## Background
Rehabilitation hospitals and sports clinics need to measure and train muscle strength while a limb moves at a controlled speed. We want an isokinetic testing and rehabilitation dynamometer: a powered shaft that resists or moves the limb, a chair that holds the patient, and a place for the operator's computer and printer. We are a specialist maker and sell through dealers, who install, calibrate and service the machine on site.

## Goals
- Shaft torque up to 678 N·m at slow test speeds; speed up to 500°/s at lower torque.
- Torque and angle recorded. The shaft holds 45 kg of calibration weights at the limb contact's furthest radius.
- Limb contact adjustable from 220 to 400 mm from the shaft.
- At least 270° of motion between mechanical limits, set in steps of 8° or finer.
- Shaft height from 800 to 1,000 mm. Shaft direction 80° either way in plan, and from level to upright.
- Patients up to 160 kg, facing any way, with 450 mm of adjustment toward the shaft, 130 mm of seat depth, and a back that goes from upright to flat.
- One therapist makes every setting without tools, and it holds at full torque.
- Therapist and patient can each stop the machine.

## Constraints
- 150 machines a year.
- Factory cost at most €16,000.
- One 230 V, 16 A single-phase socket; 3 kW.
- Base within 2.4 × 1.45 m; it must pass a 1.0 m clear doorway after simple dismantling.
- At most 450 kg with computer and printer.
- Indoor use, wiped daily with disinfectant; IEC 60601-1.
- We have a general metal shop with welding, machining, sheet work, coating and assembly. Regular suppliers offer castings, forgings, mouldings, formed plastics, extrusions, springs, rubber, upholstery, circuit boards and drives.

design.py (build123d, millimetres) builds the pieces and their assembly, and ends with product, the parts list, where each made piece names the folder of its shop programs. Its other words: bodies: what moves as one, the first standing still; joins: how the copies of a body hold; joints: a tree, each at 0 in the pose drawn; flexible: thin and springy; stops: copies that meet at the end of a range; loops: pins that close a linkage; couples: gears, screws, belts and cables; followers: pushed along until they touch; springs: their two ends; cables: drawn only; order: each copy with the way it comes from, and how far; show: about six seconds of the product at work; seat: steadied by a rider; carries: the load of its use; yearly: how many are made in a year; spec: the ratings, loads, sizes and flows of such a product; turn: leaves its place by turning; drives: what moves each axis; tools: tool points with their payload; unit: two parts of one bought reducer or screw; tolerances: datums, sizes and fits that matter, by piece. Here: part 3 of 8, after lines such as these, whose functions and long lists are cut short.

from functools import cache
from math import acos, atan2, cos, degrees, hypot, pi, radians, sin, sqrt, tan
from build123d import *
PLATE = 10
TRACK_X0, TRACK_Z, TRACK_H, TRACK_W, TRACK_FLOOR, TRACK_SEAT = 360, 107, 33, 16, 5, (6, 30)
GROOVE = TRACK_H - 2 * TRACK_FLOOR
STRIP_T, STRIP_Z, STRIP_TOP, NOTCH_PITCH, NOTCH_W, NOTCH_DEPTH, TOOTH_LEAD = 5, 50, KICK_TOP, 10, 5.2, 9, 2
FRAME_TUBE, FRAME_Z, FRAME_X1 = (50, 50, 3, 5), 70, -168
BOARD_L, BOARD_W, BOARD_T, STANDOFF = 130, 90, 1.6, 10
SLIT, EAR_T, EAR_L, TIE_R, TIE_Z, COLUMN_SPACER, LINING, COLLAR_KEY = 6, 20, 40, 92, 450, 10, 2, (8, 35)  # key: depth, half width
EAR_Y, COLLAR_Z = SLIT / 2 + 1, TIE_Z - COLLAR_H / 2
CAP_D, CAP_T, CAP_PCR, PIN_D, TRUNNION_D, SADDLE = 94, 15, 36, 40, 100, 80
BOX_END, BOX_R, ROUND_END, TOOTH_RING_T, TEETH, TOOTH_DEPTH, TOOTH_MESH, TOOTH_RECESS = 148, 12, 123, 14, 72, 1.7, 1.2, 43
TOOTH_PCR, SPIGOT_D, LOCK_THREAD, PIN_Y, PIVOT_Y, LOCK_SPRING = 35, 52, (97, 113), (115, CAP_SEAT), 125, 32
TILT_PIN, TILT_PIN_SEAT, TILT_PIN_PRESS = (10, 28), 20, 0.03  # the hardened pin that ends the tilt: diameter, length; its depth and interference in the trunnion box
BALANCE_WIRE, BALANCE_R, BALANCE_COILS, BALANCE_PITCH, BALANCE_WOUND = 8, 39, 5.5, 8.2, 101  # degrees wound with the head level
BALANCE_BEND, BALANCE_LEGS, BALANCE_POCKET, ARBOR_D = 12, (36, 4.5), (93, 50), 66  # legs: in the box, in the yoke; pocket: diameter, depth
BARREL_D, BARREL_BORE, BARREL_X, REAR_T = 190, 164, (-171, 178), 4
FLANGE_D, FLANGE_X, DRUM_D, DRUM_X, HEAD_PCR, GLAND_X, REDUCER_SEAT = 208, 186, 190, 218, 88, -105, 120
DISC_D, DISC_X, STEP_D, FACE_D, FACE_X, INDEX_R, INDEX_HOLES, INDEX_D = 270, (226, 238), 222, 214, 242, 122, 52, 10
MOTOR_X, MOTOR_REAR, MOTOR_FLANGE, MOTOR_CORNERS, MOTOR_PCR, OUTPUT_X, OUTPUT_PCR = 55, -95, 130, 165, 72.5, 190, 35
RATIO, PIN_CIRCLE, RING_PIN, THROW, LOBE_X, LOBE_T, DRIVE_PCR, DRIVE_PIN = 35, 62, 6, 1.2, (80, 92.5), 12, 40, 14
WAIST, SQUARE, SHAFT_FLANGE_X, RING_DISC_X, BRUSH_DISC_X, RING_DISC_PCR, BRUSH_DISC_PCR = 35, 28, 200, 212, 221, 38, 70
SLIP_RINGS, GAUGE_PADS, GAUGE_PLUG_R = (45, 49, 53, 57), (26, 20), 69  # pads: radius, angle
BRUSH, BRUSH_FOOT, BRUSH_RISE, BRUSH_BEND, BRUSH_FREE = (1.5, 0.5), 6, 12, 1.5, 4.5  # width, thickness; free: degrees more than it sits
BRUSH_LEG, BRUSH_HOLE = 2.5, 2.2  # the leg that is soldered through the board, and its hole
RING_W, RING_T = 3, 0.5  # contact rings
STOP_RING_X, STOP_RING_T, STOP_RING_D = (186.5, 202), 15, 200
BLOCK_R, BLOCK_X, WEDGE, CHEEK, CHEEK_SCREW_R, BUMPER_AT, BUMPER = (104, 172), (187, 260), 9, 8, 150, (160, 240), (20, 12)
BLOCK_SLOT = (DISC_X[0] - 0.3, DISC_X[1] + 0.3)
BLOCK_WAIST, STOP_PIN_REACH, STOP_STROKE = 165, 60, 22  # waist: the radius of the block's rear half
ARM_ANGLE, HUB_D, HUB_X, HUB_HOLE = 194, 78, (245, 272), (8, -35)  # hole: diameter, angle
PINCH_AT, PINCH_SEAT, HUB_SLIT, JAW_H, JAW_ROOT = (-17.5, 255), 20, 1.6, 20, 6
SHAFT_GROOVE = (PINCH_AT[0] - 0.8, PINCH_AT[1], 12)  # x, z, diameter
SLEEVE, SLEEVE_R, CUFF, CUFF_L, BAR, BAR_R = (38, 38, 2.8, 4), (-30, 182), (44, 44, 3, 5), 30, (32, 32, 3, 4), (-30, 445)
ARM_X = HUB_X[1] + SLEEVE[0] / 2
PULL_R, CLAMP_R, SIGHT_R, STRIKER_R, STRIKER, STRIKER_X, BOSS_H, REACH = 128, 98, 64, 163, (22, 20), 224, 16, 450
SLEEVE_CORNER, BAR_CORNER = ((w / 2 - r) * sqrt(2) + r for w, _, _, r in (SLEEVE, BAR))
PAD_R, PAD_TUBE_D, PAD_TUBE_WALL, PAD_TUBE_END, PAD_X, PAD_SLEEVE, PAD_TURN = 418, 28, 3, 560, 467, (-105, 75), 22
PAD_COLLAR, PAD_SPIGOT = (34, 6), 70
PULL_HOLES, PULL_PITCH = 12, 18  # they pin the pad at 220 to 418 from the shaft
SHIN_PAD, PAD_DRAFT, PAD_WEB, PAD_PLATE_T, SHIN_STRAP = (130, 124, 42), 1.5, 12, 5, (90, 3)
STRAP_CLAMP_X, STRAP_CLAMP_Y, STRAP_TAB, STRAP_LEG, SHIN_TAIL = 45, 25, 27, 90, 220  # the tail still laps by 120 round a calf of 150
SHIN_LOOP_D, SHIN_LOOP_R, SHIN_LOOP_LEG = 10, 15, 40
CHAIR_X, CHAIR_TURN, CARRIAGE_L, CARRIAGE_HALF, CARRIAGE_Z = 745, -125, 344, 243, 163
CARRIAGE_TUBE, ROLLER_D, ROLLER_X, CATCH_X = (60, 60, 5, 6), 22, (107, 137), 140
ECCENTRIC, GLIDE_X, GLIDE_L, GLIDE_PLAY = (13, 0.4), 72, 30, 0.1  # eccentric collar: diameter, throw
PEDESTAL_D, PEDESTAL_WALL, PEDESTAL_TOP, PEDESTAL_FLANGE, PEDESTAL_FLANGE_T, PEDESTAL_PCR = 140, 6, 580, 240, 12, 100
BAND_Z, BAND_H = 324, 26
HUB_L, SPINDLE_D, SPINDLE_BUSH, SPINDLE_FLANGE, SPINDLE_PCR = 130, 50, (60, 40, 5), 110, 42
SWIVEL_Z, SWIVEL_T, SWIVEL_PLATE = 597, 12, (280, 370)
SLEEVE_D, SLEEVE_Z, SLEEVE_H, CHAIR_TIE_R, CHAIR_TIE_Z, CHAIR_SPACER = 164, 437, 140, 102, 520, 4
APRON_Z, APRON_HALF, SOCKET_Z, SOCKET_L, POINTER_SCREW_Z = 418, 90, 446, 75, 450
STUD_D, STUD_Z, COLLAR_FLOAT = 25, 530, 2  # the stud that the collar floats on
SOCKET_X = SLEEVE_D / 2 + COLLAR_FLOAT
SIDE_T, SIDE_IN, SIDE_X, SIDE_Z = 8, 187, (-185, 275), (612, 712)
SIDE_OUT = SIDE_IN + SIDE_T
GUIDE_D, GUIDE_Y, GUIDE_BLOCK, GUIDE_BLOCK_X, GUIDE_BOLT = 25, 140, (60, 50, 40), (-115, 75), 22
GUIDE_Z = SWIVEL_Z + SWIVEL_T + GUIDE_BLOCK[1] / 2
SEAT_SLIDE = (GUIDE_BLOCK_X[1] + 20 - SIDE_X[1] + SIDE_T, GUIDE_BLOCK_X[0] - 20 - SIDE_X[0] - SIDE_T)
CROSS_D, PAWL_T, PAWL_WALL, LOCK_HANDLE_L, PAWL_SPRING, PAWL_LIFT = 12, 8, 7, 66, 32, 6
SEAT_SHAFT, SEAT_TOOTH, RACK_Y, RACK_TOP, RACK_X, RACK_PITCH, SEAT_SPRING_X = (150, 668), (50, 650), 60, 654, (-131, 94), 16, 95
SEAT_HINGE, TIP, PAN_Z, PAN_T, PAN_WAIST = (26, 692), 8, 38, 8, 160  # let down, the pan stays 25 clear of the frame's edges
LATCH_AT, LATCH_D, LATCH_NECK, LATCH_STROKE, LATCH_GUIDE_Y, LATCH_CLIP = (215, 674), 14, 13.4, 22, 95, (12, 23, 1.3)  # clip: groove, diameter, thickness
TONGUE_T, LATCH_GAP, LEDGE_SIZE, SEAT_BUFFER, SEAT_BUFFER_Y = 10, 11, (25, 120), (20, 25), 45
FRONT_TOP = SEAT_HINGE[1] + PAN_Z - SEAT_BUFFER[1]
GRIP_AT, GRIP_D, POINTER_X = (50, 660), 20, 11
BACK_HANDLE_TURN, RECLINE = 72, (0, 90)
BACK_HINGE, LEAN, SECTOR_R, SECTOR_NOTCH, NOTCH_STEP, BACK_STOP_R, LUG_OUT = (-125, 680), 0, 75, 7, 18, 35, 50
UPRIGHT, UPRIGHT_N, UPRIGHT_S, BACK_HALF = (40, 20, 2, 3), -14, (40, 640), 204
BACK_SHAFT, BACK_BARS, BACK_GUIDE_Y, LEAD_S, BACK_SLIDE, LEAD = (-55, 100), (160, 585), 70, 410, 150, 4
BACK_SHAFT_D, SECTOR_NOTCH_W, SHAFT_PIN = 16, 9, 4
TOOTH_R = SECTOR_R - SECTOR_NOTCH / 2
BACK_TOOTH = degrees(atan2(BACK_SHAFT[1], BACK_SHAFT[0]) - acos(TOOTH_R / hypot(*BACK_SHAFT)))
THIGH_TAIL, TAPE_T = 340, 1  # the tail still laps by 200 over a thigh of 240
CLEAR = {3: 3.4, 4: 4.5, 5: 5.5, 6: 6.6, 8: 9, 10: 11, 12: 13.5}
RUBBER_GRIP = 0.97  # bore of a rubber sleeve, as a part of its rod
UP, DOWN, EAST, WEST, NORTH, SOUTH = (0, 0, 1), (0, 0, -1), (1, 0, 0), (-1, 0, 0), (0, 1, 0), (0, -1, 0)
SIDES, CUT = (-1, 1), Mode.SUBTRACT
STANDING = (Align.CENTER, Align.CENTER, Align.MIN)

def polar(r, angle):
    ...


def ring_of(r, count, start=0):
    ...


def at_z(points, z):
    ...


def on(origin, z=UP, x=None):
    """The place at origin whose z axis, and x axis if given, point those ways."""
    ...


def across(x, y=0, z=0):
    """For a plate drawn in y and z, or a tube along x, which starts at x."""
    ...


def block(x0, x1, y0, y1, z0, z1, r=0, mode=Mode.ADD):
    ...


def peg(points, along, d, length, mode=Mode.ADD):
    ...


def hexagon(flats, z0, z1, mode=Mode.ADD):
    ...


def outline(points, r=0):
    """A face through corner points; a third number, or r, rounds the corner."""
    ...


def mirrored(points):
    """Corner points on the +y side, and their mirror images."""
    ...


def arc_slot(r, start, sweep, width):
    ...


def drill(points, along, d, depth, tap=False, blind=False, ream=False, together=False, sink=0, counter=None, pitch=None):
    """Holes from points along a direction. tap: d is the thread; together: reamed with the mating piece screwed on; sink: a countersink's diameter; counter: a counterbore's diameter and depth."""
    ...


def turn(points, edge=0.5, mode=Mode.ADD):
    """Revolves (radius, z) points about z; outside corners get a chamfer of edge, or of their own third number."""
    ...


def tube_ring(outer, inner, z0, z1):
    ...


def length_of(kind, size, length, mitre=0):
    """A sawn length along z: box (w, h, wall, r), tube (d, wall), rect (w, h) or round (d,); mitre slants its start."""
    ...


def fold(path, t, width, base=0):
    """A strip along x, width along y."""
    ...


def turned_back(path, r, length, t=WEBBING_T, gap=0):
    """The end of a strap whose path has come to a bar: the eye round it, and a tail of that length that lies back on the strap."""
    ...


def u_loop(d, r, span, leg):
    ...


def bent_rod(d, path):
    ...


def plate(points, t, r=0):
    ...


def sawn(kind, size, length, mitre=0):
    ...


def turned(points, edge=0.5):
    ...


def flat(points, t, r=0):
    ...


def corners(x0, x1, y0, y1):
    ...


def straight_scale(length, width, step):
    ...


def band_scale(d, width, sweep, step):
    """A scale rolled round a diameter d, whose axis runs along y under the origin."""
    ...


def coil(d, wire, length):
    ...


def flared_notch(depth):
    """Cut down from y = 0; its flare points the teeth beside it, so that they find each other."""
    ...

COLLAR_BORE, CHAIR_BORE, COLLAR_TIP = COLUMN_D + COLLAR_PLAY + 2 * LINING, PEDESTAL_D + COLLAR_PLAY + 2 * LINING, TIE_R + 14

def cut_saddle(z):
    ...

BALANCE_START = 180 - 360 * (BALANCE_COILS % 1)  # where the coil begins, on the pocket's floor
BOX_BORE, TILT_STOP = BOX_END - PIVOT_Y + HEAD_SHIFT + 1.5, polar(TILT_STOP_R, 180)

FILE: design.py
def balance_leg_slot():
    """The spring's leg bears on its outer side."""
    with BuildSketch() as slot, Locations(Rot(0, 0, BALANCE_START) * Pos(BALANCE_R - 2, -BALANCE_LEGS[0] / 2 - 7)):
        SlotCenterToCenter(BALANCE_LEGS[0] - 14, BALANCE_WIRE + 4, rotation=90)
    return slot.sketch


def make_trunnion_box():
    """Its outer face is on z = 0; x points forward, y up. The balance spring lies round the boss of the bush."""
    with BuildPart() as box:
        half = TRUNNION_D / 2
        block(-half, half, -half, half, SADDLE - BOX_END, 0, BOX_R)
        cut_saddle(-BOX_END)
        with BuildSketch():
            Circle(BALANCE_POCKET[0] / 2)
            Circle(ARBOR_D / 2, mode=CUT)
            add(balance_leg_slot())
        extrude(amount=-BALANCE_POCKET[1], mode=CUT)
        peg([(0, 0, 0)], DOWN, PIN_D + 4, BOX_BORE, CUT)
        drill([(*TILT_STOP, -BOX_BORE)], DOWN, TILT_PIN[0] - TILT_PIN_PRESS, TILT_PIN_SEAT, ream=True, blind=True)
    return box.part


def make_balance_spring():
    """A torsion spring of 0.52 N m a degree: 52 N m with the head level, against the head's own 51, and never more than 8 off."""
    with BuildPart() as spring:
        r, high = BALANCE_WIRE / 2 + 0.03, BALANCE_COILS * BALANCE_PITCH
        turn(tube_ring(2 * (BALANCE_R + r), 2 * (BALANCE_R - r), -r, high + r), 2.3)
        peg([(*polar(BALANCE_R, BALANCE_START), 0)], (*polar(1, BALANCE_START - 90), 0), BALANCE_WIRE, BALANCE_LEGS[0])
        with BuildPart(mode=Mode.PRIVATE) as hook:
            bent_rod(BALANCE_WIRE, [("bend", 90, BALANCE_BEND), ("feed", BALANCE_LEGS[1])])
        add(on((-BALANCE_R, 0, high), SOUTH, UP) * hook.part)
    return spring.part


def make_trunnion():
    with BuildPart() as hub:
        turn(tube_ring(TRUNNION_D, SPIGOT_D + 0.1, SADDLE, ROUND_END))
        cut_saddle(0)
        drill(at_z(ring_of(TOOTH_PCR, 4, 45), ROUND_END), DOWN, 8, 18, tap=True, blind=True)
        drill(at_z(ring_of(TOOTH_PCR, 4), ROUND_END), DOWN, 10, 16, ream=True, together=True, blind=True)
    return hub.part


def make_tilt_scale():
    return band_scale(TRUNNION_D, 12, 130, 5)


# ---------------------------------------------------------------- drive head: z along the shaft, x along the tilt axis, y up

HEAD_SCREWS, REAR_SCREWS, MOTOR_SCREWS = ring_of(HEAD_PCR, 8), ring_of(HEAD_PCR, 4, 45), ring_of(MOTOR_PCR, 4, 45)
OUTPUT_SCREWS, RING_DISC_SCREWS, BRUSH_DISC_SCREWS = ring_of(OUTPUT_PCR, 8), ring_of(RING_DISC_PCR, 4, 22.5), ring_of(BRUSH_DISC_PCR, 4, 45)
ENCODER_SCREWS, HEAD_DOWELS, OUTPUT_DOWELS = ring_of(23, 2), ring_of(HEAD_PCR, 2, 22.5), ring_of(OUTPUT_PCR, 4, 67.5)
# The dowels stand in the reducer's own holes, and have room in the pieces that meet it: the pilots centre these, the screws' grip carries the torque, and the dowels take an overload.
HEAD_DOWEL_HOLE, OUTPUT_DOWEL_HOLE, OUTPUT_DOWEL_SEAT = 6.2, 8.1, 12  # seat: their depth in the slow shaft
HEAD_EARTH = (-72.5, 0, MOTOR_X)

GAUGE_WAY = 76.5  # the gauge cable passes under the reducer at this radius


def make_barrel():
    with BuildPart() as barrel:
        bore, room, (rear, front) = BARREL_BORE / 2, MOTOR_CORNERS / 2 + 1, BARREL_X
        turn([(room, rear), (BARREL_D / 2, rear), (BARREL_D / 2, front), (bore, front), (bore, front - REDUCER_SEAT), (room, front - REDUCER_SEAT - 1.5)], 1)
        drill(at_z(HEAD_SCREWS, BARREL_X[1]), DOWN, 6, 15, tap=True, blind=True)
        drill(at_z(HEAD_DOWELS, BARREL_X[1]), DOWN, HEAD_DOWEL_HOLE, 12, ream=True, blind=True)
        drill(at_z(REAR_SCREWS, BARREL_X[0]), UP, 4, 11, tap=True, blind=True)
        drill([(0, -BARREL_D / 2, GLAND_X)], NORTH, 25, (BARREL_D - BARREL_BORE) / 2 + 2, tap=True, pitch=1.5)
    return barrel.part


def make_rear_cover():
    with BuildPart() as cover:
        Cylinder(BARREL_D / 2, REAR_T, align=STANDING)
        drill(at_z(REAR_SCREWS, REAR_T), DOWN, CLEAR[4], REAR_T, sink=9)
    return cover.part


def motor_case():
    """130 mm servo flange: Ø165 over its corners, pilot Ø110, four M8 on Ø145. It goes in from the barrel's rear."""
    with BuildPart() as case:
        with BuildSketch(Plane.XY.offset(MOTOR_X - 12)):
            Rectangle(MOTOR_FLANGE, MOTOR_FLANGE)
            Circle(MOTOR_CORNERS / 2, mode=Mode.INTERSECT)
        extrude(amount=12)
        turn([(0, MOTOR_REAR), (62, MOTOR_REAR, 4), (62, MOTOR_X), (54.98, MOTOR_X), (54.98, MOTOR_X + 3.5), (0, MOTOR_X + 3.5)])
        turn([(0, MOTOR_REAR), (12.53, MOTOR_REAR), (12.53, -80), (56, -80), (56, -62), (35, -62), (35, 22), (56, 22), (56, 40), (12.53, 40), (12.53, 60), (0, 60)], 0, CUT)
        peg(at_z(MOTOR_SCREWS, MOTOR_X), DOWN, CLEAR[8], 12, CUT)
        peg(at_z(ENCODER_SCREWS, MOTOR_REAR), UP, 3, 8, CUT)
        block(-14, 14, 40, 56, MOTOR_REAR - 14, MOTOR_REAR + 4, 3)  # power socket
        block(40, 56, -9, 9, MOTOR_REAR - 14, MOTOR_REAR + 4, 3)  # Hall sensors and thermistor
    return case.part


def motor_rotor():
    with BuildPart() as rotor:
        turn([(0, -116), (5, -116), (5, MOTOR_REAR), (12.5, MOTOR_REAR), (12.5, -79.9), (16, -79.9), (16, -62), (34.3, -62), (34.3, 22), (16, 22), (16, 39.9), (12.5, 39.9), (12.5, 59), (11, 59), (11, 100), (0, 100)])
        block(8, 13.5, -3, 3, 68, 96)
    return rotor.part


def encoder_body():
    with BuildPart() as body:
        turn([(6, 0), (29, 0), (29, -26, 2), (0, -26), (0, -23), (18, -23), (18, -3), (6, -3)])
        block(10, 18, -4, 4, -10.5, -3)
        block(-10, 10, -5, 5, -44, -26, 1)  # socket with its plug
        peg(at_z(ENCODER_SCREWS, 0), DOWN, CLEAR[3], 26, CUT)
    return body.part


def encoder_disc():
    return turned([(5, -4), (8, -4), (8, -11.5), (17, -11.5), (17, -12.5), (8, -12.5), (8, -18), (5, -18)], 0)


def reducer_case():
    with BuildPart() as case:
        fit, ring = BARREL_BORE / 2 - 0.03, PIN_CIRCLE + 0.5
        turn([(55, MOTOR_X), (80, MOTOR_X), (80, BARREL_X[1] - 10), (fit, BARREL_X[1] - 10), (fit, BARREL_X[1]), (FLANGE_D / 2, BARREL_X[1]), (FLANGE_D / 2, FLANGE_X), (fit, FLANGE_X), (fit, OUTPUT_X - 1),
              (55, OUTPUT_X - 1), (55, 178), (62.5, 178), (62.5, 160), (57, 160), (57, 142), (62.5, 142), (62.5, 124), (57, 124), (57, 106), (ring, 106), (ring, 78), (17.53, 78), (17.53, 60), (55, 60)], 0.3)
        peg(at_z(ring_of(PIN_CIRCLE, RATIO + 1), 78), UP, RING_PIN, 28)
        block(-40, 40, -90, 4.5 - GAUGE_WAY, MOTOR_X, BARREL_X[1], mode=CUT)
        peg([(0, -GAUGE_WAY, BARREL_X[1])], UP, 8, 12, CUT)
        peg(at_z(HEAD_SCREWS, BARREL_X[1]), UP, CLEAR[6], 8, CUT)
        peg(at_z(HEAD_DOWELS, BARREL_X[1]), UP, 6.02, 8, CUT)
        peg(at_z(MOTOR_SCREWS, MOTOR_X), UP, 8, 18, CUT)
        peg([HEAD_EARTH], UP, 5, 14, CUT)
    return case.part


def reducer_fast_shaft():
    with BuildPart() as shaft:
        peg([(0, 0, 60)], UP, 35, 45.5)
        for x, s in zip(LOBE_X, (1, -1)):
            peg([(s * THROW, 0, x)], UP, 49.9, LOBE_T)
        peg([(0, 0, 60)], UP, 22.02, 42, CUT)
        block(8, 13.7, -3.01, 3.01, 60, 100, mode=CUT)
    return shaft.part


@cache
def reducer_disc():
    """35 lobes, which roll in the case's 36 pins."""
    with BuildPart() as disc:
        pins, points = RATIO + 1, []
        for i in range(RATIO * 10):
            a = 360 * i / (RATIO * 10)
            normal = (Vector(polar(PIN_CIRCLE, a)) - Vector(polar(THROW * pins, pins * a))).normalized()
            points.append(Vector(polar(PIN_CIRCLE, a)) - Vector(polar(THROW, pins * a)) - normal * (RING_PIN / 2 + 0.15))
        with BuildSketch():
            with BuildLine():
                Spline(*points, periodic=True)
            make_face()
            Circle(25, mode=CUT)
            with Locations(*ring_of(DRIVE_PCR, 8)):
                Circle(DRIVE_PIN / 2 + THROW + 0.1, mode=CUT)
        extrude(amount=LOBE_T, dir=UP)
    return disc.part


def reducer_slow_shaft():
    with BuildPart() as shaft:
        turn([(0, 106), (55, 106), (55, 122), (49, 122), (49, 123.9), (44.98, 123.9), (44.98, OUTPUT_X), (20, OUTPUT_X), (20, OUTPUT_X - 4), (0, OUTPUT_X - 4)])
        peg(at_z(ring_of(DRIVE_PCR, 8), LOBE_X[0]), UP, DRIVE_PIN, 27)
        peg(at_z(OUTPUT_SCREWS, OUTPUT_X), DOWN, 8, 20, CUT)
        peg(at_z(OUTPUT_DOWELS, OUTPUT_X), DOWN, 8.02, OUTPUT_DOWEL_SEAT, CUT)
    return shaft.part


@cache
def bearing(bore, d, width):
    with BuildPart() as rings:
        turn(tube_ring(d, bore, 0, width))
        for z in (0, width - 1):
            turn(tube_ring(d - (d - bore) * 0.3, bore + (d - bore) * 0.3, z, z + 1), 0, CUT)
    return rings.part


def lip_seal(bore, d, width):
    """Its lip is 0.3 under the shaft."""
    return turned([(bore / 2 + 0.5, 0), (d / 2, 0), (d / 2, width), (d / 2 - 2, width), (d / 2 - 2, 2), (bore / 2 + 2, 2), (bore / 2 + 2, width - 1), (bore / 2 + 0.5, width - 1), (bore / 2 - 0.3, width - 2)], 0)


def make_torque_shaft():
    """From bar that is bought quenched and tempered."""
    with BuildPart() as shaft:
        end = HUB_X[1] - 3
        turn([(0, OUTPUT_X - 3), (19.99, OUTPUT_X - 3), (19.99, OUTPUT_X), (45, OUTPUT_X), (45, SHAFT_FLANGE_X), (WAIST / 2, SHAFT_FLANGE_X, 3), (WAIST / 2, end, 1), (0, end)])
        with BuildSketch(Plane.XY.offset(HUB_X[0])):
            Rectangle(60, 60)
            Rectangle(SQUARE - 0.04, SQUARE - 0.04, mode=CUT)
        extrude(amount=end - HUB_X[0], mode=CUT)
        peg([(SHAFT_GROOVE[0], -SQUARE, SHAFT_GROOVE[1])], NORTH, SHAFT_GROOVE[2], 2 * SQUARE, CUT)
        drill(at_z(OUTPUT_SCREWS, SHAFT_FLANGE_X), DOWN, CLEAR[8], SHAFT_FLANGE_X - OUTPUT_X)
        drill(at_z(OUTPUT_DOWELS, SHAFT_FLANGE_X), DOWN, OUTPUT_DOWEL_HOLE, SHAFT_FLANGE_X - OUTPUT_X, ream=True)
        drill(at_z(RING_DISC_SCREWS, SHAFT_FLANGE_X), DOWN, 3, SHAFT_FLANGE_X - OUTPUT_X, tap=True)
    return shaft.part


@cache
def strain_gauge():
    with BuildPart() as foil:
        revolve(Plane.XZ * outline(corners(WAIST / 2 + 0.03, WAIST / 2 + 0.5, 0, 10)), Axis.Z, 40)
    return foil.part


def slip_disc(d, bore, screws, legs=()):
    with BuildPart() as board:
        turn(tube_ring(d, bore, 0, BOARD_T), 0)
        peg(at_z(screws, 0), UP, 3.2, BOARD_T, CUT)
        if legs:
            peg(at_z(legs, 0), UP, BRUSH_HOLE, BOARD_T, CUT)
    return board.part


RING_DISC, BRUSH_DISC = (122, 42), (152, 50)  # diameter, bore


def make_ring_disc():
    return slip_disc(*RING_DISC, RING_DISC_SCREWS)


def contact_ring(r):
    """Hard gold on nickel, 2.5 micron: the brushes run on it, and it is soldered on its track of the ring disc."""
    with BuildPart() as ring:
        with BuildSketch():
            Circle(r + RING_W / 2)
            Circle(r - RING_W / 2, mode=CUT)
        extrude(amount=RING_T)
    return ring.part


def make_supply_ring():
    return contact_ring(SLIP_RINGS[0])


def make_plus_ring():
    return contact_ring(SLIP_RINGS[1])


def make_ground_ring():
    return contact_ring(SLIP_RINGS[2])


def make_minus_ring():
    return contact_ring(SLIP_RINGS[3])


BRUSH_GAP = BRUSH_DISC_X - 2 * BOARD_T - RING_DISC_X - RING_T
BRUSH_ARCS = 2 * BRUSH_BEND + BRUSH[1]
BRUSH_LEAF = (BRUSH_GAP - BRUSH[1] - BRUSH_ARCS * (1 - cos(radians(BRUSH_RISE)))) / sin(radians(BRUSH_RISE))
BRUSH_HEEL = BRUSH_FOOT + BRUSH_LEAF * cos(radians(BRUSH_RISE)) + BRUSH_ARCS * sin(radians(BRUSH_RISE))  # from its crown to the far end of its foot
BRUSH_HOLE_Y = BRUSH_HEEL + 0.8


def make_brush_disc():
    return slip_disc(*BRUSH_DISC, BRUSH_DISC_SCREWS, [(s * r, BRUSH_HOLE_Y) for s in SIDES for r in SLIP_RINGS])


def make_brush():
    """A leaf whose foot lies on the board, with a leg soldered through it and a crown that runs on the ring. It is pressed 1.8, twice what the gap can stray: 0.3 to 1 N."""
    with BuildPart() as leaf:
        fold([BRUSH_LEG, (-90, 2 * BRUSH[1]), BRUSH_FOOT, (BRUSH_RISE, BRUSH_BEND), BRUSH_LEAF, (-3 * BRUSH_RISE, BRUSH_BEND), 4], BRUSH[1], BRUSH[0], 2)
    return leaf.part


def make_drum():
    with BuildPart() as drum:
        turn(tube_ring(DRUM_D, BARREL_BORE, FLANGE_X, DRUM_X))
        drill(at_z(HEAD_SCREWS, DRUM_X), DOWN, CLEAR[6], DRUM_X - FLANGE_X)
        drill(at_z(HEAD_DOWELS, DRUM_X), DOWN, HEAD_DOWEL_HOLE, DRUM_X - FLANGE_X, ream=True)
    return drum.part


def make_stop_disc():
    with BuildPart() as disc:
        pilot, room, seal = BARREL_BORE / 2 - 0.03, BRUSH_DISC[0] / 2 + 2, 26
        turn([(room, DRUM_X - 3), (pilot, DRUM_X - 3), (pilot, DRUM_X), (STEP_D / 2, DRUM_X), (STEP_D / 2, DISC_X[0]), (DISC_D / 2, DISC_X[0], 1), (DISC_D / 2, DISC_X[1], 1.5), (FACE_D / 2, DISC_X[1]), (FACE_D / 2, FACE_X),
              (WAIST / 2 + 1, FACE_X), (WAIST / 2 + 1, DISC_X[0] + 7), (seal, DISC_X[0] + 7), (seal, DISC_X[0]), (room, DISC_X[0])])
        drill(at_z(ring_of(INDEX_R, INDEX_HOLES, 90), DISC_X[1]), DOWN, INDEX_D + 0.2, DISC_X[1] - DISC_X[0], sink=12)
        drill(at_z(ring_of(INDEX_R, INDEX_HOLES, 90), DISC_X[0]), UP, INDEX_D + 0.2, 2, sink=12)  # they lead the stops' pins in
        drill(at_z(HEAD_SCREWS, FACE_X), DOWN, CLEAR[6], FACE_X - DRUM_X, counter=(11, 6.5))
        drill(at_z(BRUSH_DISC_SCREWS, DISC_X[0]), UP, 3, 8, tap=True, blind=True)
        drill(at_z(HEAD_DOWELS, DRUM_X), UP, HEAD_DOWEL_HOLE, 12, ream=True, blind=True)
    return disc.part


def on_flank(r, out, s=1):
    """Beside a stop block's radial flank, at the radius r."""
    return tuple(Vector(r, s * out).rotate(Axis.Z, s * WEDGE))[:2]


def make_stop_ring():
    with BuildPart() as ring:
        tip, play = CHEEK_SCREW_R + 11, 0.05
        with BuildSketch():
            Circle(STOP_RING_D / 2)
            add(outline(mirrored([on_flank(85, CHEEK + 8), (*on_flank(112, CHEEK + play), 20), (*on_flank(tip, CHEEK + play), 2), on_flank(tip, play), on_flank(BLOCK_R[0] + 0.5, play)])))
            Circle(DRUM_D / 2 + 0.2, mode=CUT)
        extrude(amount=STOP_RING_T, dir=UP)
        for s in SIDES:
            drill([(*on_flank(CHEEK_SCREW_R, CHEEK + play, s), STOP_RING_T / 2)], (*on_flank(0, -1, s), 0), CLEAR[5], CHEEK, sink=11.2)
    return ring.part


BLOCK_PLAN = mirrored([(r, r * tan(radians(WEDGE)), corner) for r, corner in zip(BLOCK_R, (1, 3))])
BLOCK_STEPS = [(STEP_D / 2 + 0.5, DRUM_X - 0.5, BLOCK_SLOT[1]), (DISC_D / 2 + 1.5, *BLOCK_SLOT), (FACE_D / 2 + 1, BLOCK_SLOT[0], BLOCK_X[1])]  # radius, from, to


def make_stop_block():
    """It straddles the disc's rim closely, and its pin passes through the disc into the front cheek, so that it is in double shear. Its x is the radius."""
    with BuildPart() as piece:
        extrude(Pos(0, 0, BLOCK_X[0]) * outline(BLOCK_PLAN), BLOCK_X[1] - BLOCK_X[0], dir=UP)
        for r, z0, z1 in BLOCK_STEPS:
            block(0, r, -40, 40, z0, z1, mode=CUT)
        block(BLOCK_WAIST, BLOCK_R[1], -40, 40, BLOCK_X[0], DRUM_X, mode=CUT)
        with BuildSketch(Plane.XZ):
            add(outline(corners(BLOCK_R[1] - 6, BLOCK_R[1], BLOCK_X[1] - 6, BLOCK_X[1])))
            with Locations((BLOCK_R[1] - 6, BLOCK_X[1] - 6)):
                Circle(6, mode=CUT)
        extrude(amount=40, both=True, mode=CUT)
        for s in SIDES:
            way = (*on_flank(0, -1, s), 0)
            drill([(*on_flank(CHEEK_SCREW_R, 0, s), x + STOP_RING_T / 2) for x in STOP_RING_X], way, 5, 11, tap=True, blind=True)
            drill([(*on_flank(BUMPER_AT[0], 0, s), BUMPER_AT[1])], way, 6, 12, tap=True, blind=True)
        drill([(INDEX_R, 0, BLOCK_X[0])], UP, 16, BLOCK_SLOT[0] - BLOCK_X[0], tap=True, pitch=1.5)
        drill([(INDEX_R, 0, BLOCK_X[0])], UP, INDEX_D + 0.1, STOP_PIN_REACH + 1, blind=True)
    return piece.part


@cache
def plunger_body(thread, length, pin):
    with BuildPart() as body:
        hexagon(thread + 3, 0, 7)
        turn([(0, -length), (thread / 2, -length), (thread / 2, 0), (0, 0)])
        peg([(0, 0, -length)], UP, pin + 0.06, length + 7, CUT)
    return body.part


@cache
def plunger_pin(pin, reach, teardrop):
    with BuildPart() as piece:
        turn([(0, -reach), (pin / 2, -reach, 2 if teardrop else 1), (pin / 2, 7), (0, 7)], 0)
        with BuildSketch(Plane.XZ):
            with BuildLine():
                if teardrop:
                    Polyline((0, 50), (0, 7), (8, 7), (8, 14), (13.4, 32))
                    RadiusArc((13.4, 32), (0, 50), -14)
                else:
                    Polyline((15, 22), (7, 18), (7, 7), (0, 7), (0, 29), (13, 28), (15, 26), (15, 22))
            make_face()
        revolve(axis=Axis.Z)
    return piece.part


# ---------------------------------------------------------------- input arm and knee adapter


def make_arm_hub():
    """Two slits free its jaws from the welded face. The screw that draws them on to the square lies in a groove of the shaft, so the arm cannot come off."""
    with BuildPart() as hub:
        (x, z), jaw = PINCH_AT, HUB_X[0] + JAW_H
        rim = sqrt((HUB_D / 2) ** 2 - (x + 8.5) ** 2)
        turn(tube_ring(HUB_D, SQUARE - 0.5, *HUB_X), 1)
        block(-SQUARE / 2, SQUARE / 2, -SQUARE / 2, SQUARE / 2, *HUB_X, mode=CUT)
        block(-HUB_D, 0, -HUB_SLIT / 2, HUB_SLIT / 2, *HUB_X, mode=CUT)
        block(-HUB_D, JAW_ROOT, -HUB_D, HUB_D, jaw, jaw + HUB_SLIT, mode=CUT)
        drill([(x, -rim, z)], NORTH, 10.5, rim, counter=(17, rim - PINCH_SEAT))
        drill([(x, -rim, z)], NORTH, 10, 2 * rim, tap=True)
        drill([(*polar(HUB_D / 2, HUB_HOLE[1]), sum(HUB_X) / 2)], (*polar(-1, HUB_HOLE[1]), 0), HUB_HOLE[0], 10, blind=True)
    return hub.part


def sleeve_notch():
    with BuildSketch() as notch:
        SlotOverall(36, 8, rotation=90)
    return notch.sketch.face()


def make_arm_sleeve():
    with BuildPart() as sleeve:
        length_of("box", SLEEVE, SLEEVE_R[1] - SLEEVE_R[0])
        drill([(-SLEEVE[0] / 2, 0, PULL_R - SLEEVE_R[0])], EAST, 13, SLEEVE[2])
        drill([(*polar(SLEEVE_CORNER, 45), CLAMP_R - SLEEVE_R[0])], (*polar(1, 225), 0), 11, 9)
        drill([(-SLEEVE[0] / 2, 0, SIGHT_R - SLEEVE_R[0])], EAST, 6, SLEEVE[2])
        add(Solid.extrude(across(-SLEEVE[0] / 2) * sleeve_notch(), (SLEEVE[2], 0, 0)), mode=CUT)
    return sleeve.part


def axis_dot():
    """The patient's joint is lined up with it."""
    return turned([(0, 0), (13, 0), (13, 0.3), (0, 0.3)], 0)


def make_sleeve_cuff():
    return sawn("box", CUFF, CUFF_L)


def make_striker():
    """Its y runs along the shaft."""
    with BuildPart() as tab:
        half = STRIKER[0] / 2
        with BuildSketch():
            add(outline(corners(-half, half, STRIKER_X + half, ARM_X - CUFF[0] / 2)))
            with Locations((0, STRIKER_X + half)):
                Circle(half)
        extrude(amount=STRIKER[1], dir=UP)
    return tab.part


def boss(d, thread, foot=0):
    turn([(0, -foot), (d / 2, -foot, 0.5 * (not foot)), (d / 2, BOSS_H), (0, BOSS_H)])
    drill([(0, 0, BOSS_H)], DOWN, thread, BOSS_H + foot, tap=True, pitch=1.5)


def make_pull_boss():
    with BuildPart() as piece:
        boss(19, 12)
    return piece.part


CLAMP_BOSS = (24, 9.5)  # diameter, depth of its notch


def make_clamp_boss():
    """Its notch straddles the sleeve's corner and lies on both faces, so that it is welded all round."""
    with BuildPart() as piece:
        boss(CLAMP_BOSS[0], 10, CLAMP_BOSS[1])
        with BuildSketch(Plane.YZ), Locations((0, -SLEEVE_CORNER)):
            RectangleRounded(*SLEEVE[:2], SLEEVE[3], rotation=45)
        extrude(amount=CLAMP_BOSS[0], both=True, mode=CUT)
    return piece.part


def clamp_screw():
    """Its tip is on z = 0."""
    with BuildPart() as screw:
        turn([(0, 0), (5, 0, 1), (5, 24), (8, 24), (8, 34), (0, 34)])
        with BuildSketch(Plane.XZ):
            Polygon((-27, 38), (27, 38), (27, 42), (21, 48), (-21, 48), (-27, 42), align=None)
        revolve(axis=Axis((0, 0, 38), EAST))
    return screw.part


def make_adapter_bar():
    with BuildPart() as bar:
        length_of("box", BAR, BAR_R[1] - BAR_R[0])
        drill([(-BAR[0] / 2, 0, PULL_R - BAR_R[0] + PULL_PITCH * i) for i in range(PULL_HOLES)], EAST, 6.2, BAR[2])
        peg([(0, BAR[1] / 2, PAD_R - BAR_R[0])], SOUTH, PAD_TUBE_D, BAR[1], CUT)
    return bar.part


PAD_TUBE_X, BUTTON_X = PAD_X + PAD_SLEEVE[0] - 0.5, PAD_X + PAD_SLEEVE[1] + 3.5


def make_pad_tube():
    """Plug-welded to its spigot through two holes on the neutral axis, where the moment has run out."""
    with BuildPart() as tube:
        length_of("tube", (PAD_TUBE_D, PAD_TUBE_WALL), PAD_TUBE_END - PAD_TUBE_X)
        drill([(-PAD_TUBE_D / 2, 0, BUTTON_X - PAD_TUBE_X)], EAST, 6.3, 4)
        drill([(-PAD_TUBE_D / 2, 0, PAD_SPIGOT - 12)], EAST, 8, PAD_TUBE_D)
    return tube.part


def make_pad_collar():
    """A solid stub: it passes through both walls of the bar and is welded to each."""
    (d, t), stub, spigot = PAD_COLLAR, PAD_TUBE_D / 2 - 0.05, PAD_TUBE_D / 2 - PAD_TUBE_WALL - 0.04
    rear, end = ARM_X - BAR[1] / 2, PAD_TUBE_X + PAD_SPIGOT
    return turned([(0, rear), (stub, rear, 2), (stub, PAD_TUBE_X - t), (d / 2, PAD_TUBE_X - t, 2), (d / 2, PAD_TUBE_X), (spigot, PAD_TUBE_X), (spigot, end, 1.5), (0, end)])


def snap_button():
    """In the pad tube, its button pointing to -x."""
    with BuildPart() as spring:
        inside = PAD_TUBE_D / 2 - 3.6
        with BuildSketch(Plane.XZ):
            Polygon((-inside, 5), (-inside, -5), (0, -36), (inside, -5), (inside, 5), (inside - 0.6, 5), (inside - 0.6, -5), (0, -34), (0.6 - inside, -5), (0.6 - inside, 5), align=None)
        extrude(amount=3.5, both=True)
        peg([(-inside, 0, 0)], WEST, 6, 7.5)
    return spring.part


def make_pad_sleeve():
    return sawn("tube", (34, 2.8), PAD_SLEEVE[1] - PAD_SLEEVE[0])


def make_pad_web():
    return flat(corners(1 - STRAP_START, STRAP_START - 1, 17, 17 + PAD_WEB), 5)


STRAP_SCREWS = [(-STRAP_CLAMP_X, s * STRAP_CLAMP_Y) for s in SIDES]
STRAP_START = SHIN_PAD[0] / 2 - SHIN_STRAP[1] - STRAP_TAB  # where the strap's fixed end lies, under the plate
SHIN_LOOP_X, SHIN_LOOP_SPAN = SHIN_PAD[0] / 2 + SHIN_STRAP[1] + SHIN_LOOP_D / 2, SHIN_STRAP[0] + 2 + 2 * SHIN_LOOP_R


def make_pad_plate():
    with BuildPart() as piece:
        x, y = SHIN_PAD[0] / 2 - 8, (SHIN_LOOP_SPAN - SHIN_LOOP_D) / 2
        plate(corners(-x, x, -y, y), PAD_PLATE_T, 6)
        drill(at_z(STRAP_SCREWS, PAD_PLATE_T), DOWN, 5, PAD_PLATE_T, tap=True)
    return piece.part


def make_shin_loop():
    return u_loop(SHIN_LOOP_D, SHIN_LOOP_R, SHIN_LOOP_SPAN, SHIN_LOOP_LEG)


def make_strap_clamp():
    with BuildPart() as strip:
        plate(corners(-8, 8, -SHIN_STRAP[0] / 2, SHIN_STRAP[0] / 2), 2, 4)
        drill([(0, s * STRAP_CLAMP_Y, 2) for s in SIDES], DOWN, CLEAR[5], 2)
    return strip.part


def make_shin_pad():
    with BuildPart() as pad:
        length, width, high = SHIN_PAD
        with BuildSketch():
            RectangleRounded(length, width, 20)
        extrude(amount=high, taper=PAD_DRAFT)
        fillet(pad.faces().sort_by(Axis.Z)[-1].edges(), 14)
    return pad.part


SHIN_STRAP_HOLES = [(STRAP_CLAMP_X - STRAP_START, SHIN_STRAP[0] / 2 + s * STRAP_CLAMP_Y) for s in SIDES]


def shin_path():
    """From under the plate, over the shin and through the loop on the other side; and its tail, back over the top."""
    t = SHIN_STRAP[1]
    span = [STRAP_TAB, (-90, t), STRAP_LEG, (-180, SHIN_PAD[0] / 2), STRAP_LEG + t]
    loop, tail = turned_back(span, SHIN_LOOP_D / 2, SHIN_TAIL, t, TAPE_T)
    return span + loop, tail


def make_shin_strap():
    with BuildPart() as strap:
        (width, t), (lead, tail) = SHIN_STRAP, shin_path()
        fold(lead + tail, t, width)
        peg(at_z(SHIN_STRAP_HOLES, 0), UP, CLEAR[5], t, CUT)
    return strap.part


# ---------------------------------------------------------------- carriage, pedestal and swivel

CARRIAGE_TUBE_Y, CARRIAGE_TUBE_Z = CARRIAGE_HALF - CARRIAGE_TUBE[0] / 2, CARRIAGE_Z - PLATE - CARRIAGE_TUBE[1] / 2
ROLLERS = [(s * x, TRACK_Z + up * (GROOVE - ROLLER_D) / 2) for x, up in zip(ROLLER_X, SIDES) for s in SIDES]  # the inner ones carry, the outer ones hold down
GLIDES = [(s * GLIDE_X, TRACK_Z + 2) for s in SIDES]
# Windows in the tubes' floors, under the glides' and the eccentrics' nuts: from, to, across the tube; from, to, along it
SPANNER_WINDOWS = [(x0, 23, s * x - half, s * x + half) for x0, x, half in ((1, GLIDE_X, 23), (9, ROLLER_X[1], 18)) for s in SIDES]
SPANNER_WINDOW_R = 6
PEDESTAL_BOLTS, SPINDLE_BOLTS = ring_of(PEDESTAL_PCR, 6), ring_of(SPINDLE_PCR, 6)
CARRIAGE_CAP = 3


def make_carriage_plate():
    with BuildPart() as top:
        plate(corners(-CARRIAGE_L / 2, CARRIAGE_L / 2, -CARRIAGE_HALF, CARRIAGE_HALF), PLATE, 2)
        drill(at_z(PEDESTAL_BOLTS, PLATE), DOWN, 10, PLATE, tap=True)
    return top.part


def make_carriage_tube():
    with BuildPart() as tube:
        half = CARRIAGE_L / 2 - CARRIAGE_CAP
        length_of("box", CARRIAGE_TUBE, 2 * half)
        inside = lambda points: [(CARRIAGE_TUBE[0] / 2, z - CARRIAGE_TUBE_Z, half + x) for x, z in points]
        drill(inside(ROLLERS[:2]), WEST, 10, CARRIAGE_TUBE[2], ream=True)
        drill(inside(ROLLERS[2:]), WEST, ECCENTRIC[0], CARRIAGE_TUBE[2], ream=True)
        drill(inside(GLIDES), WEST, 12, CARRIAGE_TUBE[2], tap=True)
        with BuildSketch(Plane.XZ), Locations((0, half)):
            add([outline(corners(*window), SPANNER_WINDOW_R) for window in SPANNER_WINDOWS])
        extrude(amount=CARRIAGE_TUBE[1], mode=CUT)
    return tube.part


@cache
def cam_follower():
    """CF 10, with a hexagon socket at each end: the stud's shoulder is on z = 0, the roller above it."""
    with BuildPart() as roller:
        turn([(0, -23), (5, -23), (5, 0), (7.5, 0, 0), (7.5, 0.7), (ROLLER_D / 2, 0.7), (ROLLER_D / 2, 12.7), (0, 12.7)])
        for z in (-23, 8):
            hexagon(5, z, z + 4.7, CUT)
    return roller.part


@cache
def eccentric_follower():
    """CFE 10, about its collar. It is set on the track, through the tube's open end: a key in its tail takes up the play, and a ring spanner locks its nut."""
    with BuildPart() as roller:
        add(Pos(ECCENTRIC[1], 0) * cam_follower())
        peg([(0, 0, 0)], DOWN, ECCENTRIC[0], 10)
    return roller.part


@cache
def side_glide():
    """M12; its pad is on z = 0, and is set to the track's web."""
    with BuildPart() as screw:
        turn([(0, 0), (5, 0), (5, 2), (6, 2), (6, GLIDE_L + 2, 0), (0, GLIDE_L + 2)])
        hexagon(18, GLIDE_L + 2, GLIDE_L + 9.5)
    return screw.part


def make_catch():
    with BuildPart() as catch:
        low, top, half = STRIP_TOP - NOTCH_DEPTH + 1, CARRIAGE_TUBE_Z - CARRIAGE_TUBE[1] / 2, (3 * NOTCH_PITCH - NOTCH_W) / 2
        with BuildSketch():
            add(outline([(x, z) for z, x in mirrored([(low, half - TOOTH_LEAD), (low + TOOTH_LEAD, half), (STRIP_TOP + 3, half), (top, 22)])]))
            with Locations(*[Pos(s * NOTCH_PITCH / 2, low) * Rot(0, 0, 180) for s in SIDES]):
                add(flared_notch(NOTCH_DEPTH), mode=CUT)
        extrude(amount=STRIP_T, dir=UP)
    return catch.part


def make_pedestal_flange():
    with BuildPart() as flange:
        Cylinder(PEDESTAL_FLANGE / 2, PEDESTAL_FLANGE_T, align=STANDING)
        drill([(0, 0, PEDESTAL_FLANGE_T)], DOWN, 110, PEDESTAL_FLANGE_T)
        drill(at_z(PEDESTAL_BOLTS, PEDESTAL_FLANGE_T), DOWN, CLEAR[10], PEDESTAL_FLANGE_T)
    return flange.part


def make_pedestal():
    return sawn("tube", (PEDESTAL_D, PEDESTAL_WALL), PEDESTAL_TOP - CARRIAGE_Z - PEDESTAL_FLANGE_T)


def make_pedestal_hub():
    bore, plug = SPINDLE_BUSH[0] / 2, PEDESTAL_D / 2 - PEDESTAL_WALL - 0.2
    return turned([(bore, -HUB_L), (42, -HUB_L), (42, -35), (plug, -35), (plug, 0, 2), (bore, 0)], 1)


def make_swivel_band():
    return band_scale(PEDESTAL_D, BAND_H, 359, 5)


SPINDLE_END = PEDESTAL_TOP - HUB_L - SPINDLE_BUSH[2] - 0.3


def make_spindle():
    with BuildPart() as spindle:
        seat, r = PEDESTAL_TOP + SPINDLE_BUSH[2], SPINDLE_D / 2 - 0.02
        turn([(0, SPINDLE_END), (r, SPINDLE_END, 1.5), (r, seat), (SPINDLE_FLANGE / 2, seat), (SPINDLE_FLANGE / 2, SWIVEL_Z), (14.95, SWIVEL_Z), (14.95, SWIVEL_Z + 5), (0, SWIVEL_Z + 5)])
        drill(at_z(SPINDLE_BOLTS, SWIVEL_Z), DOWN, 10, SWIVEL_Z - seat, tap=True)
        drill([(0, 0, SPINDLE_END)], UP, 10, 22, tap=True, blind=True)
    return spindle.part


def make_spindle_washer():
    with BuildPart() as disc:
        Cylinder(34, 5, align=STANDING)
        drill([(0, 0, 5)], DOWN, CLEAR[10], 5)
    return disc.part


GUIDE_BLOCKS = [(x, s * GUIDE_Y) for s in SIDES for x in GUIDE_BLOCK_X]
GUIDE_BOLTS = [(x, y + s * GUIDE_BOLT) for x, y in GUIDE_BLOCKS for s in SIDES]


def make_swivel_plate():
    with BuildPart() as top:
        x, y = SWIVEL_PLATE[0] / 2, SWIVEL_PLATE[1] / 2
        plate(corners(-x, x, -y, y), SWIVEL_T, 8)
        drill([(0, 0, SWIVEL_T)], DOWN, 30.2, SWIVEL_T)
        drill(at_z(SPINDLE_BOLTS, SWIVEL_T), DOWN, CLEAR[10], SWIVEL_T, sink=22.4)
        drill(at_z(GUIDE_BOLTS, SWIVEL_T), DOWN, CLEAR[8], SWIVEL_T)
        for s in SIDES:
            drill([(POINTER_X, s * y, SWIVEL_T / 2)], (0, -s, 0), 4, 10, tap=True, blind=True)
    return top.part

def make_socket_plate():
    with BuildPart() as front:
        plate([(-APRON_HALF, APRON_Z, 6), (APRON_HALF, APRON_Z, 6), (APRON_HALF, SWIVEL_Z), (-APRON_HALF, SWIVEL_Z)], PLATE)
        drill([(0, STUD_Z, PLATE)], DOWN, STUD_D, PLATE)
    return front.part


def make_collar_stud():
    """Welded in the socket plate. It takes the collar's torque, and the collar slides on it to find the pedestal."""
    r, tip = STUD_D / 2 - 0.04, CHAIR_BORE / 2 + COLLAR_FLOAT - SOCKET_X
    return turned([(0, tip), (r, tip, 0.8), (r, PLATE, 3), (0, PLATE)])


def make_socket():
    with BuildPart() as tube:
        length_of("box", FRAME_TUBE, SOCKET_L)
        drill([(0, 25, SOCKET_L - 25)], SOUTH, CLEAR[8], FRAME_TUBE[2])
        drill([(25, 0, SOCKET_L / 2)], WEST, 6, FRAME_TUBE[0])
    return tube.part


def make_chair_collar():
    """Slit on +x; on -x it hangs on the stud, and only the pedestal centres it. Its lining runs on the pedestal's ground seat, which is left bare."""
    with BuildPart() as collar:
        turn(tube_ring(SLEEVE_D, CHAIR_BORE, 0, SLEEVE_H))
        block(0, SLEEVE_D, -SLIT / 2, SLIT / 2, 0, SLEEVE_H, mode=CUT)
        drill([(-SLEEVE_D / 2, 0, STUD_Z - SLEEVE_Z)], EAST, STUD_D, (SLEEVE_D - CHAIR_BORE) / 2 + 2, ream=True)
        for s in SIDES:
            drill([(0, s * SLEEVE_D / 2, POINTER_SCREW_Z - SLEEVE_Z)], (0, -s, 0), 4, 10.5, tap=True)
    return collar.part


EAR_ROOT = sqrt((SLEEVE_D / 2) ** 2 - (EAR_Y + EAR_T / 2) ** 2)  # where an ear's slanted end meets the collar


def make_chair_ear():
    with BuildPart() as ear:
        length_of("rect", (EAR_T, 2 * (SLEEVE_Z + SLEEVE_H - CHAIR_TIE_Z) - 4), EAR_L, -round(degrees(atan2(EAR_Y + EAR_T / 2, EAR_ROOT)), 1))
        drill([(-EAR_T / 2, 0, CHAIR_TIE_R - EAR_ROOT)], EAST, 10.5, EAR_T)
    return ear.part


def make_chair_spacer():
    return turned(tube_ring(24, 10.5, 0, CHAIR_SPACER))


def make_swivel_pointer():
    with BuildPart() as pointer:
        tip = BAND_Z + BAND_H - POINTER_SCREW_Z
        plate([(-8, 10, 2), (-8, tip + 10), (0, tip, 1), (8, tip + 10), (8, 10, 2)], 2)
        drill([(0, 0, 2)], DOWN, CLEAR[4], 2)
    return pointer.part


def make_seat_pointer():
    with BuildPart() as pointer:
        plate([(-5, -12), (5, -12), (5, 4), (0, 8.5, 1), (-5, 4)], 10)
        drill([(0, 0, 10)], DOWN, CLEAR[4], 10)
    return pointer.part


def make_guide_block():
    with BuildPart() as piece:
        length_of("rect", GUIDE_BLOCK[:2], GUIDE_BLOCK[2])
        peg([(0, 0, 0)], UP, GUIDE_D + 3, GUIDE_BLOCK[2], CUT)
        drill([(s * GUIDE_BOLT, -GUIDE_BLOCK[1] / 2, GUIDE_BLOCK[2] / 2) for s in SIDES], NORTH, 8, 18, tap=True, blind=True)
    return piece.part


def guide_rod(length):
    """Its ends are faced, so that it stands square when its screw is drawn."""
    with BuildPart() as rod:
        turn([(0, 0), (GUIDE_D / 2, 0), (GUIDE_D / 2, length), (0, length)], 1)
        for z, way in ((0, UP), (length, DOWN)):
            drill([(0, 0, z)], way, 10, 22, tap=True, blind=True)
    return rod.part


def make_seat_rod():
    return guide_rod(SIDE_X[1] - SIDE_X[0] - 2 * SIDE_T)


# ---------------------------------------------------------------- seat frame and seat

RACK_LEAN = degrees(atan2(SEAT_SHAFT[1] - SEAT_TOOTH[1], SEAT_SHAFT[0] - SEAT_TOOTH[0]))  # the flanks stand square to the pawl


def make_seat_rack():
    with BuildPart() as rack:
        plate(corners(*RACK_X, SWIVEL_Z + SWIVEL_T, RACK_TOP), PAWL_T)
        with Locations(*[Pos(SEAT_TOOTH[0] + RACK_PITCH * i, SEAT_TOOTH[1]) * Rot(0, 0, RACK_LEAN) * Pos(0, 5) for i in range(-10, 3)]):
            Box(8.2, 18, 20, mode=CUT)
    return rack.part


def make_side_plate():
    with BuildPart() as piece:
        with BuildSketch():
            add(outline([(SIDE_X[0], SIDE_Z[0]), (SIDE_X[1], SIDE_Z[0]), (SIDE_X[1], SIDE_Z[1]), (BACK_HINGE[0], SIDE_Z[1]), (SIDE_X[0], BACK_HINGE[1])]))
            with Locations(BACK_HINGE):
                with BuildSketch(mode=Mode.PRIVATE) as sector:
                    Circle(SECTOR_R)
                    with Locations((0, SIDE_Z[0] - BACK_HINGE[1] - 10)):
                        Rectangle(200, 20, mode=CUT)
                add(sector.sketch)
                with PolarLocations(SECTOR_R, 6, BACK_TOOTH + LEAN, 6 * NOTCH_STEP):
                    Rectangle(2 * SECTOR_NOTCH, SECTOR_NOTCH_W, mode=CUT)
                add(arc_slot(BACK_STOP_R, 270.3, 89.4, 8.4), mode=CUT)
        extrude(amount=SIDE_T, dir=UP)
        drill([(*BACK_HINGE, SIDE_T)], DOWN, 12, SIDE_T, tap=True)
        drill([(*SEAT_HINGE, SIDE_T), (*SEAT_SHAFT, SIDE_T)], DOWN, CROSS_D + 0.3, SIDE_T)
        drill([(*GRIP_AT, SIDE_T)], DOWN, GRIP_D, SIDE_T)
        drill([(*LATCH_AT, SIDE_T)], DOWN, LATCH_D + 1, SIDE_T)
    return piece.part


def cross_plate(top):
    plate(corners(-SIDE_IN, SIDE_IN, SIDE_Z[0], top), SIDE_T)
    drill([(s * GUIDE_Y, GUIDE_Z, SIDE_T) for s in SIDES], DOWN, CLEAR[10], SIDE_T)


def make_front_plate():
    with BuildPart() as front:
        cross_plate(FRONT_TOP)
    return front.part


def make_rear_plate():
    with BuildPart() as rear:
        cross_plate(GUIDE_Z + 24)
    return rear.part


def make_seat_bridge():
    with BuildPart() as bar:
        plate(corners(-20, 20, -SIDE_IN, SIDE_IN), SIDE_T)
        drill([(0, RACK_Y, SIDE_T)], DOWN, 8, SIDE_T, tap=True)
    return bar.part


def make_shaft_bracket():
    """It backs the lock shaft beside the pawl."""
    with BuildPart() as bracket:
        plate([(-16, -16, 12), (SIDE_X[1] - SIDE_T - SEAT_SHAFT[0], -30), (SIDE_X[1] - SIDE_T - SEAT_SHAFT[0], 30), (-16, 16, 12)], SIDE_T)
        drill([(0, 0, SIDE_T)], DOWN, CROSS_D + 0.3, SIDE_T)
    return bracket.part


def pawl(shaft, points, tooth, way, nub, pin_way):
    """About its shaft: an arm through points, a tooth that points way, a nub for the spring, and a cross pin through the hub."""
    with BuildPart() as piece:
        hub = shaft / 2 + PAWL_WALL
        with BuildSketch():
            Circle(hub)
            add(outline(points))
            with Locations(Pos(*tooth[:2]) * Rot(0, 0, way) * Pos(tooth[3] / 2 - 12, 0)):
                Rectangle(24, tooth[2])
            with Locations(nub):
                Rectangle(8, 8)
        extrude(amount=PAWL_T, dir=UP)
        drill([(0, 0, PAWL_T)], DOWN, shaft + 0.1, PAWL_T)
        drill([(*polar(hub, pin_way), PAWL_T / 2)], (*polar(-1, pin_way), 0), SHAFT_PIN, 2 * hub + 1)
    return piece.part


SEAT_NUB = (SEAT_SPRING_X - SEAT_SHAFT[0], SIDE_Z[1] - SIDE_T - PAWL_SPRING - SEAT_SHAFT[1])
BACK_NUB = (UPRIGHT_N - BACK_SHAFT[0], BACK_BARS[0] - PAWL_SPRING - BACK_SHAFT[1])
BACK_TOOTH_AT = tuple(Vector(polar(TOOTH_R, BACK_TOOTH)) - Vector(BACK_SHAFT))[:2]
SEAT_PIN_WAY, BACK_PIN_WAY = 90, 60


def make_seat_pawl():
    x, z = SEAT_TOOTH[0] - SEAT_SHAFT[0], SEAT_TOOTH[1] - SEAT_SHAFT[1]
    return pawl(CROSS_D, [(0, -12), (0, SEAT_NUB[1]), (x - 9, SEAT_NUB[1], 3), (x - 9, -12)], (x, z, 7.6, 7), RACK_LEAN - 90, SEAT_NUB, SEAT_PIN_WAY)


def make_back_pawl():
    along = lambda out, back: tuple(Vector(polar(SECTOR_R + out, BACK_TOOTH)) + Vector(polar(back, BACK_TOOTH + 90)) - Vector(BACK_SHAFT))[:2]
    x, z = BACK_NUB
    return pawl(BACK_SHAFT_D, [(0, 8), (-2, -5), along(1, 14), along(1, -6), (*along(18, -6), 3), (x + 10, 2), (x + 10, z), (x - 10, z), (x - 14, 6)], (*BACK_TOOTH_AT, SECTOR_NOTCH_W - 0.4, SECTOR_NOTCH - 1), BACK_TOOTH + 180, BACK_NUB, BACK_PIN_WAY)


def make_pawl_spring():
    return coil(15, 1.1, PAWL_SPRING)


SEAT_HANDLE_Y, BACK_HANDLE_Y = SIDE_OUT + 11, BACK_HALF + 24


def shaft_pins(d, places, angle):
    """Cross holes in a lock shaft, at places along z."""
    drill([(*polar(d / 2, angle), z) for z in places], (*polar(-1, angle), 0), SHAFT_PIN, d)


def make_seat_shaft():
    with BuildPart() as shaft:
        half = SEAT_HANDLE_Y + 10
        length_of("round", (CROSS_D,), 2 * half)
        shaft_pins(CROSS_D, [half - RACK_Y], SEAT_PIN_WAY)
        shaft_pins(CROSS_D, [half + s * SEAT_HANDLE_Y for s in SIDES], 0)
    return shaft.part


def make_back_shaft():
    with BuildPart() as shaft:
        half, thick, thin, step = BACK_HANDLE_Y + 10, BACK_SHAFT_D / 2, CROSS_D / 2, BACK_HANDLE_Y - 11
        turn([(0, -half), (thin, -half), (thin, -step), (thick, -step), (thick, step), (thin, step), (thin, half), (0, half)])
        shaft_pins(BACK_SHAFT_D, [s * (SIDE_IN + PAWL_T / 2) for s in SIDES], BACK_PIN_WAY)
        shaft_pins(CROSS_D, [s * BACK_HANDLE_Y for s in SIDES], -BACK_HANDLE_TURN)
    return shaft.part


def make_lock_handle():
    """About its shaft, which runs along x; it points to -z."""
    with BuildPart() as handle:
        turn([(0, 14 - LOCK_HANDLE_L), (10, 14 - LOCK_HANDLE_L, 2), (10, 14, 1.5), (0, 14)])
        drill([(-10, 0, 0)], EAST, CROSS_D + 0.1, 20)
        drill([(0, 10, 0)], SOUTH, SHAFT_PIN, 20)
    return handle.part


def make_seat_scale():
    return straight_scale(SEAT_SLIDE[1] - SEAT_SLIDE[0] + 10, 12, 10)


def grip_path(s):
    return [("feed", 38), ("bend", 70, 30), ("feed", 50), ("turn", s * 90), ("bend", 90, 30), ("feed", 135)]


def hand_grip(s):
    with BuildPart() as grip:
        bent_rod(GRIP_D, grip_path(s))
    return grip.part


def make_left_grip():
    return hand_grip(1)


def make_right_grip():
    return hand_grip(-1)


@cache
def grip_sleeve():
    """The rod ends on z = 0."""
    bore = RUBBER_GRIP * GRIP_D / 2
    return turned([(bore, -125), (17, -125), (17, 5, 4), (0, 5), (0, 0), (bore, 0)], 1)


LEDGE_X, LEDGE_Z = SIDE_X[1] - SIDE_T - LEDGE_SIZE[0], FRONT_TOP - SIDE_T
SEAT_BUFFERS = [(LEDGE_X + LEDGE_SIZE[0] / 2, s * SEAT_BUFFER_Y) for s in SIDES]


def on_seat(x, z, tip):
    """Where a place on the seat frame lies about the hinge of a seat that is tipped so far."""
    return tuple((Vector(x, z) - Vector(SEAT_HINGE)).rotate(Axis.Z, -tip))[:2]
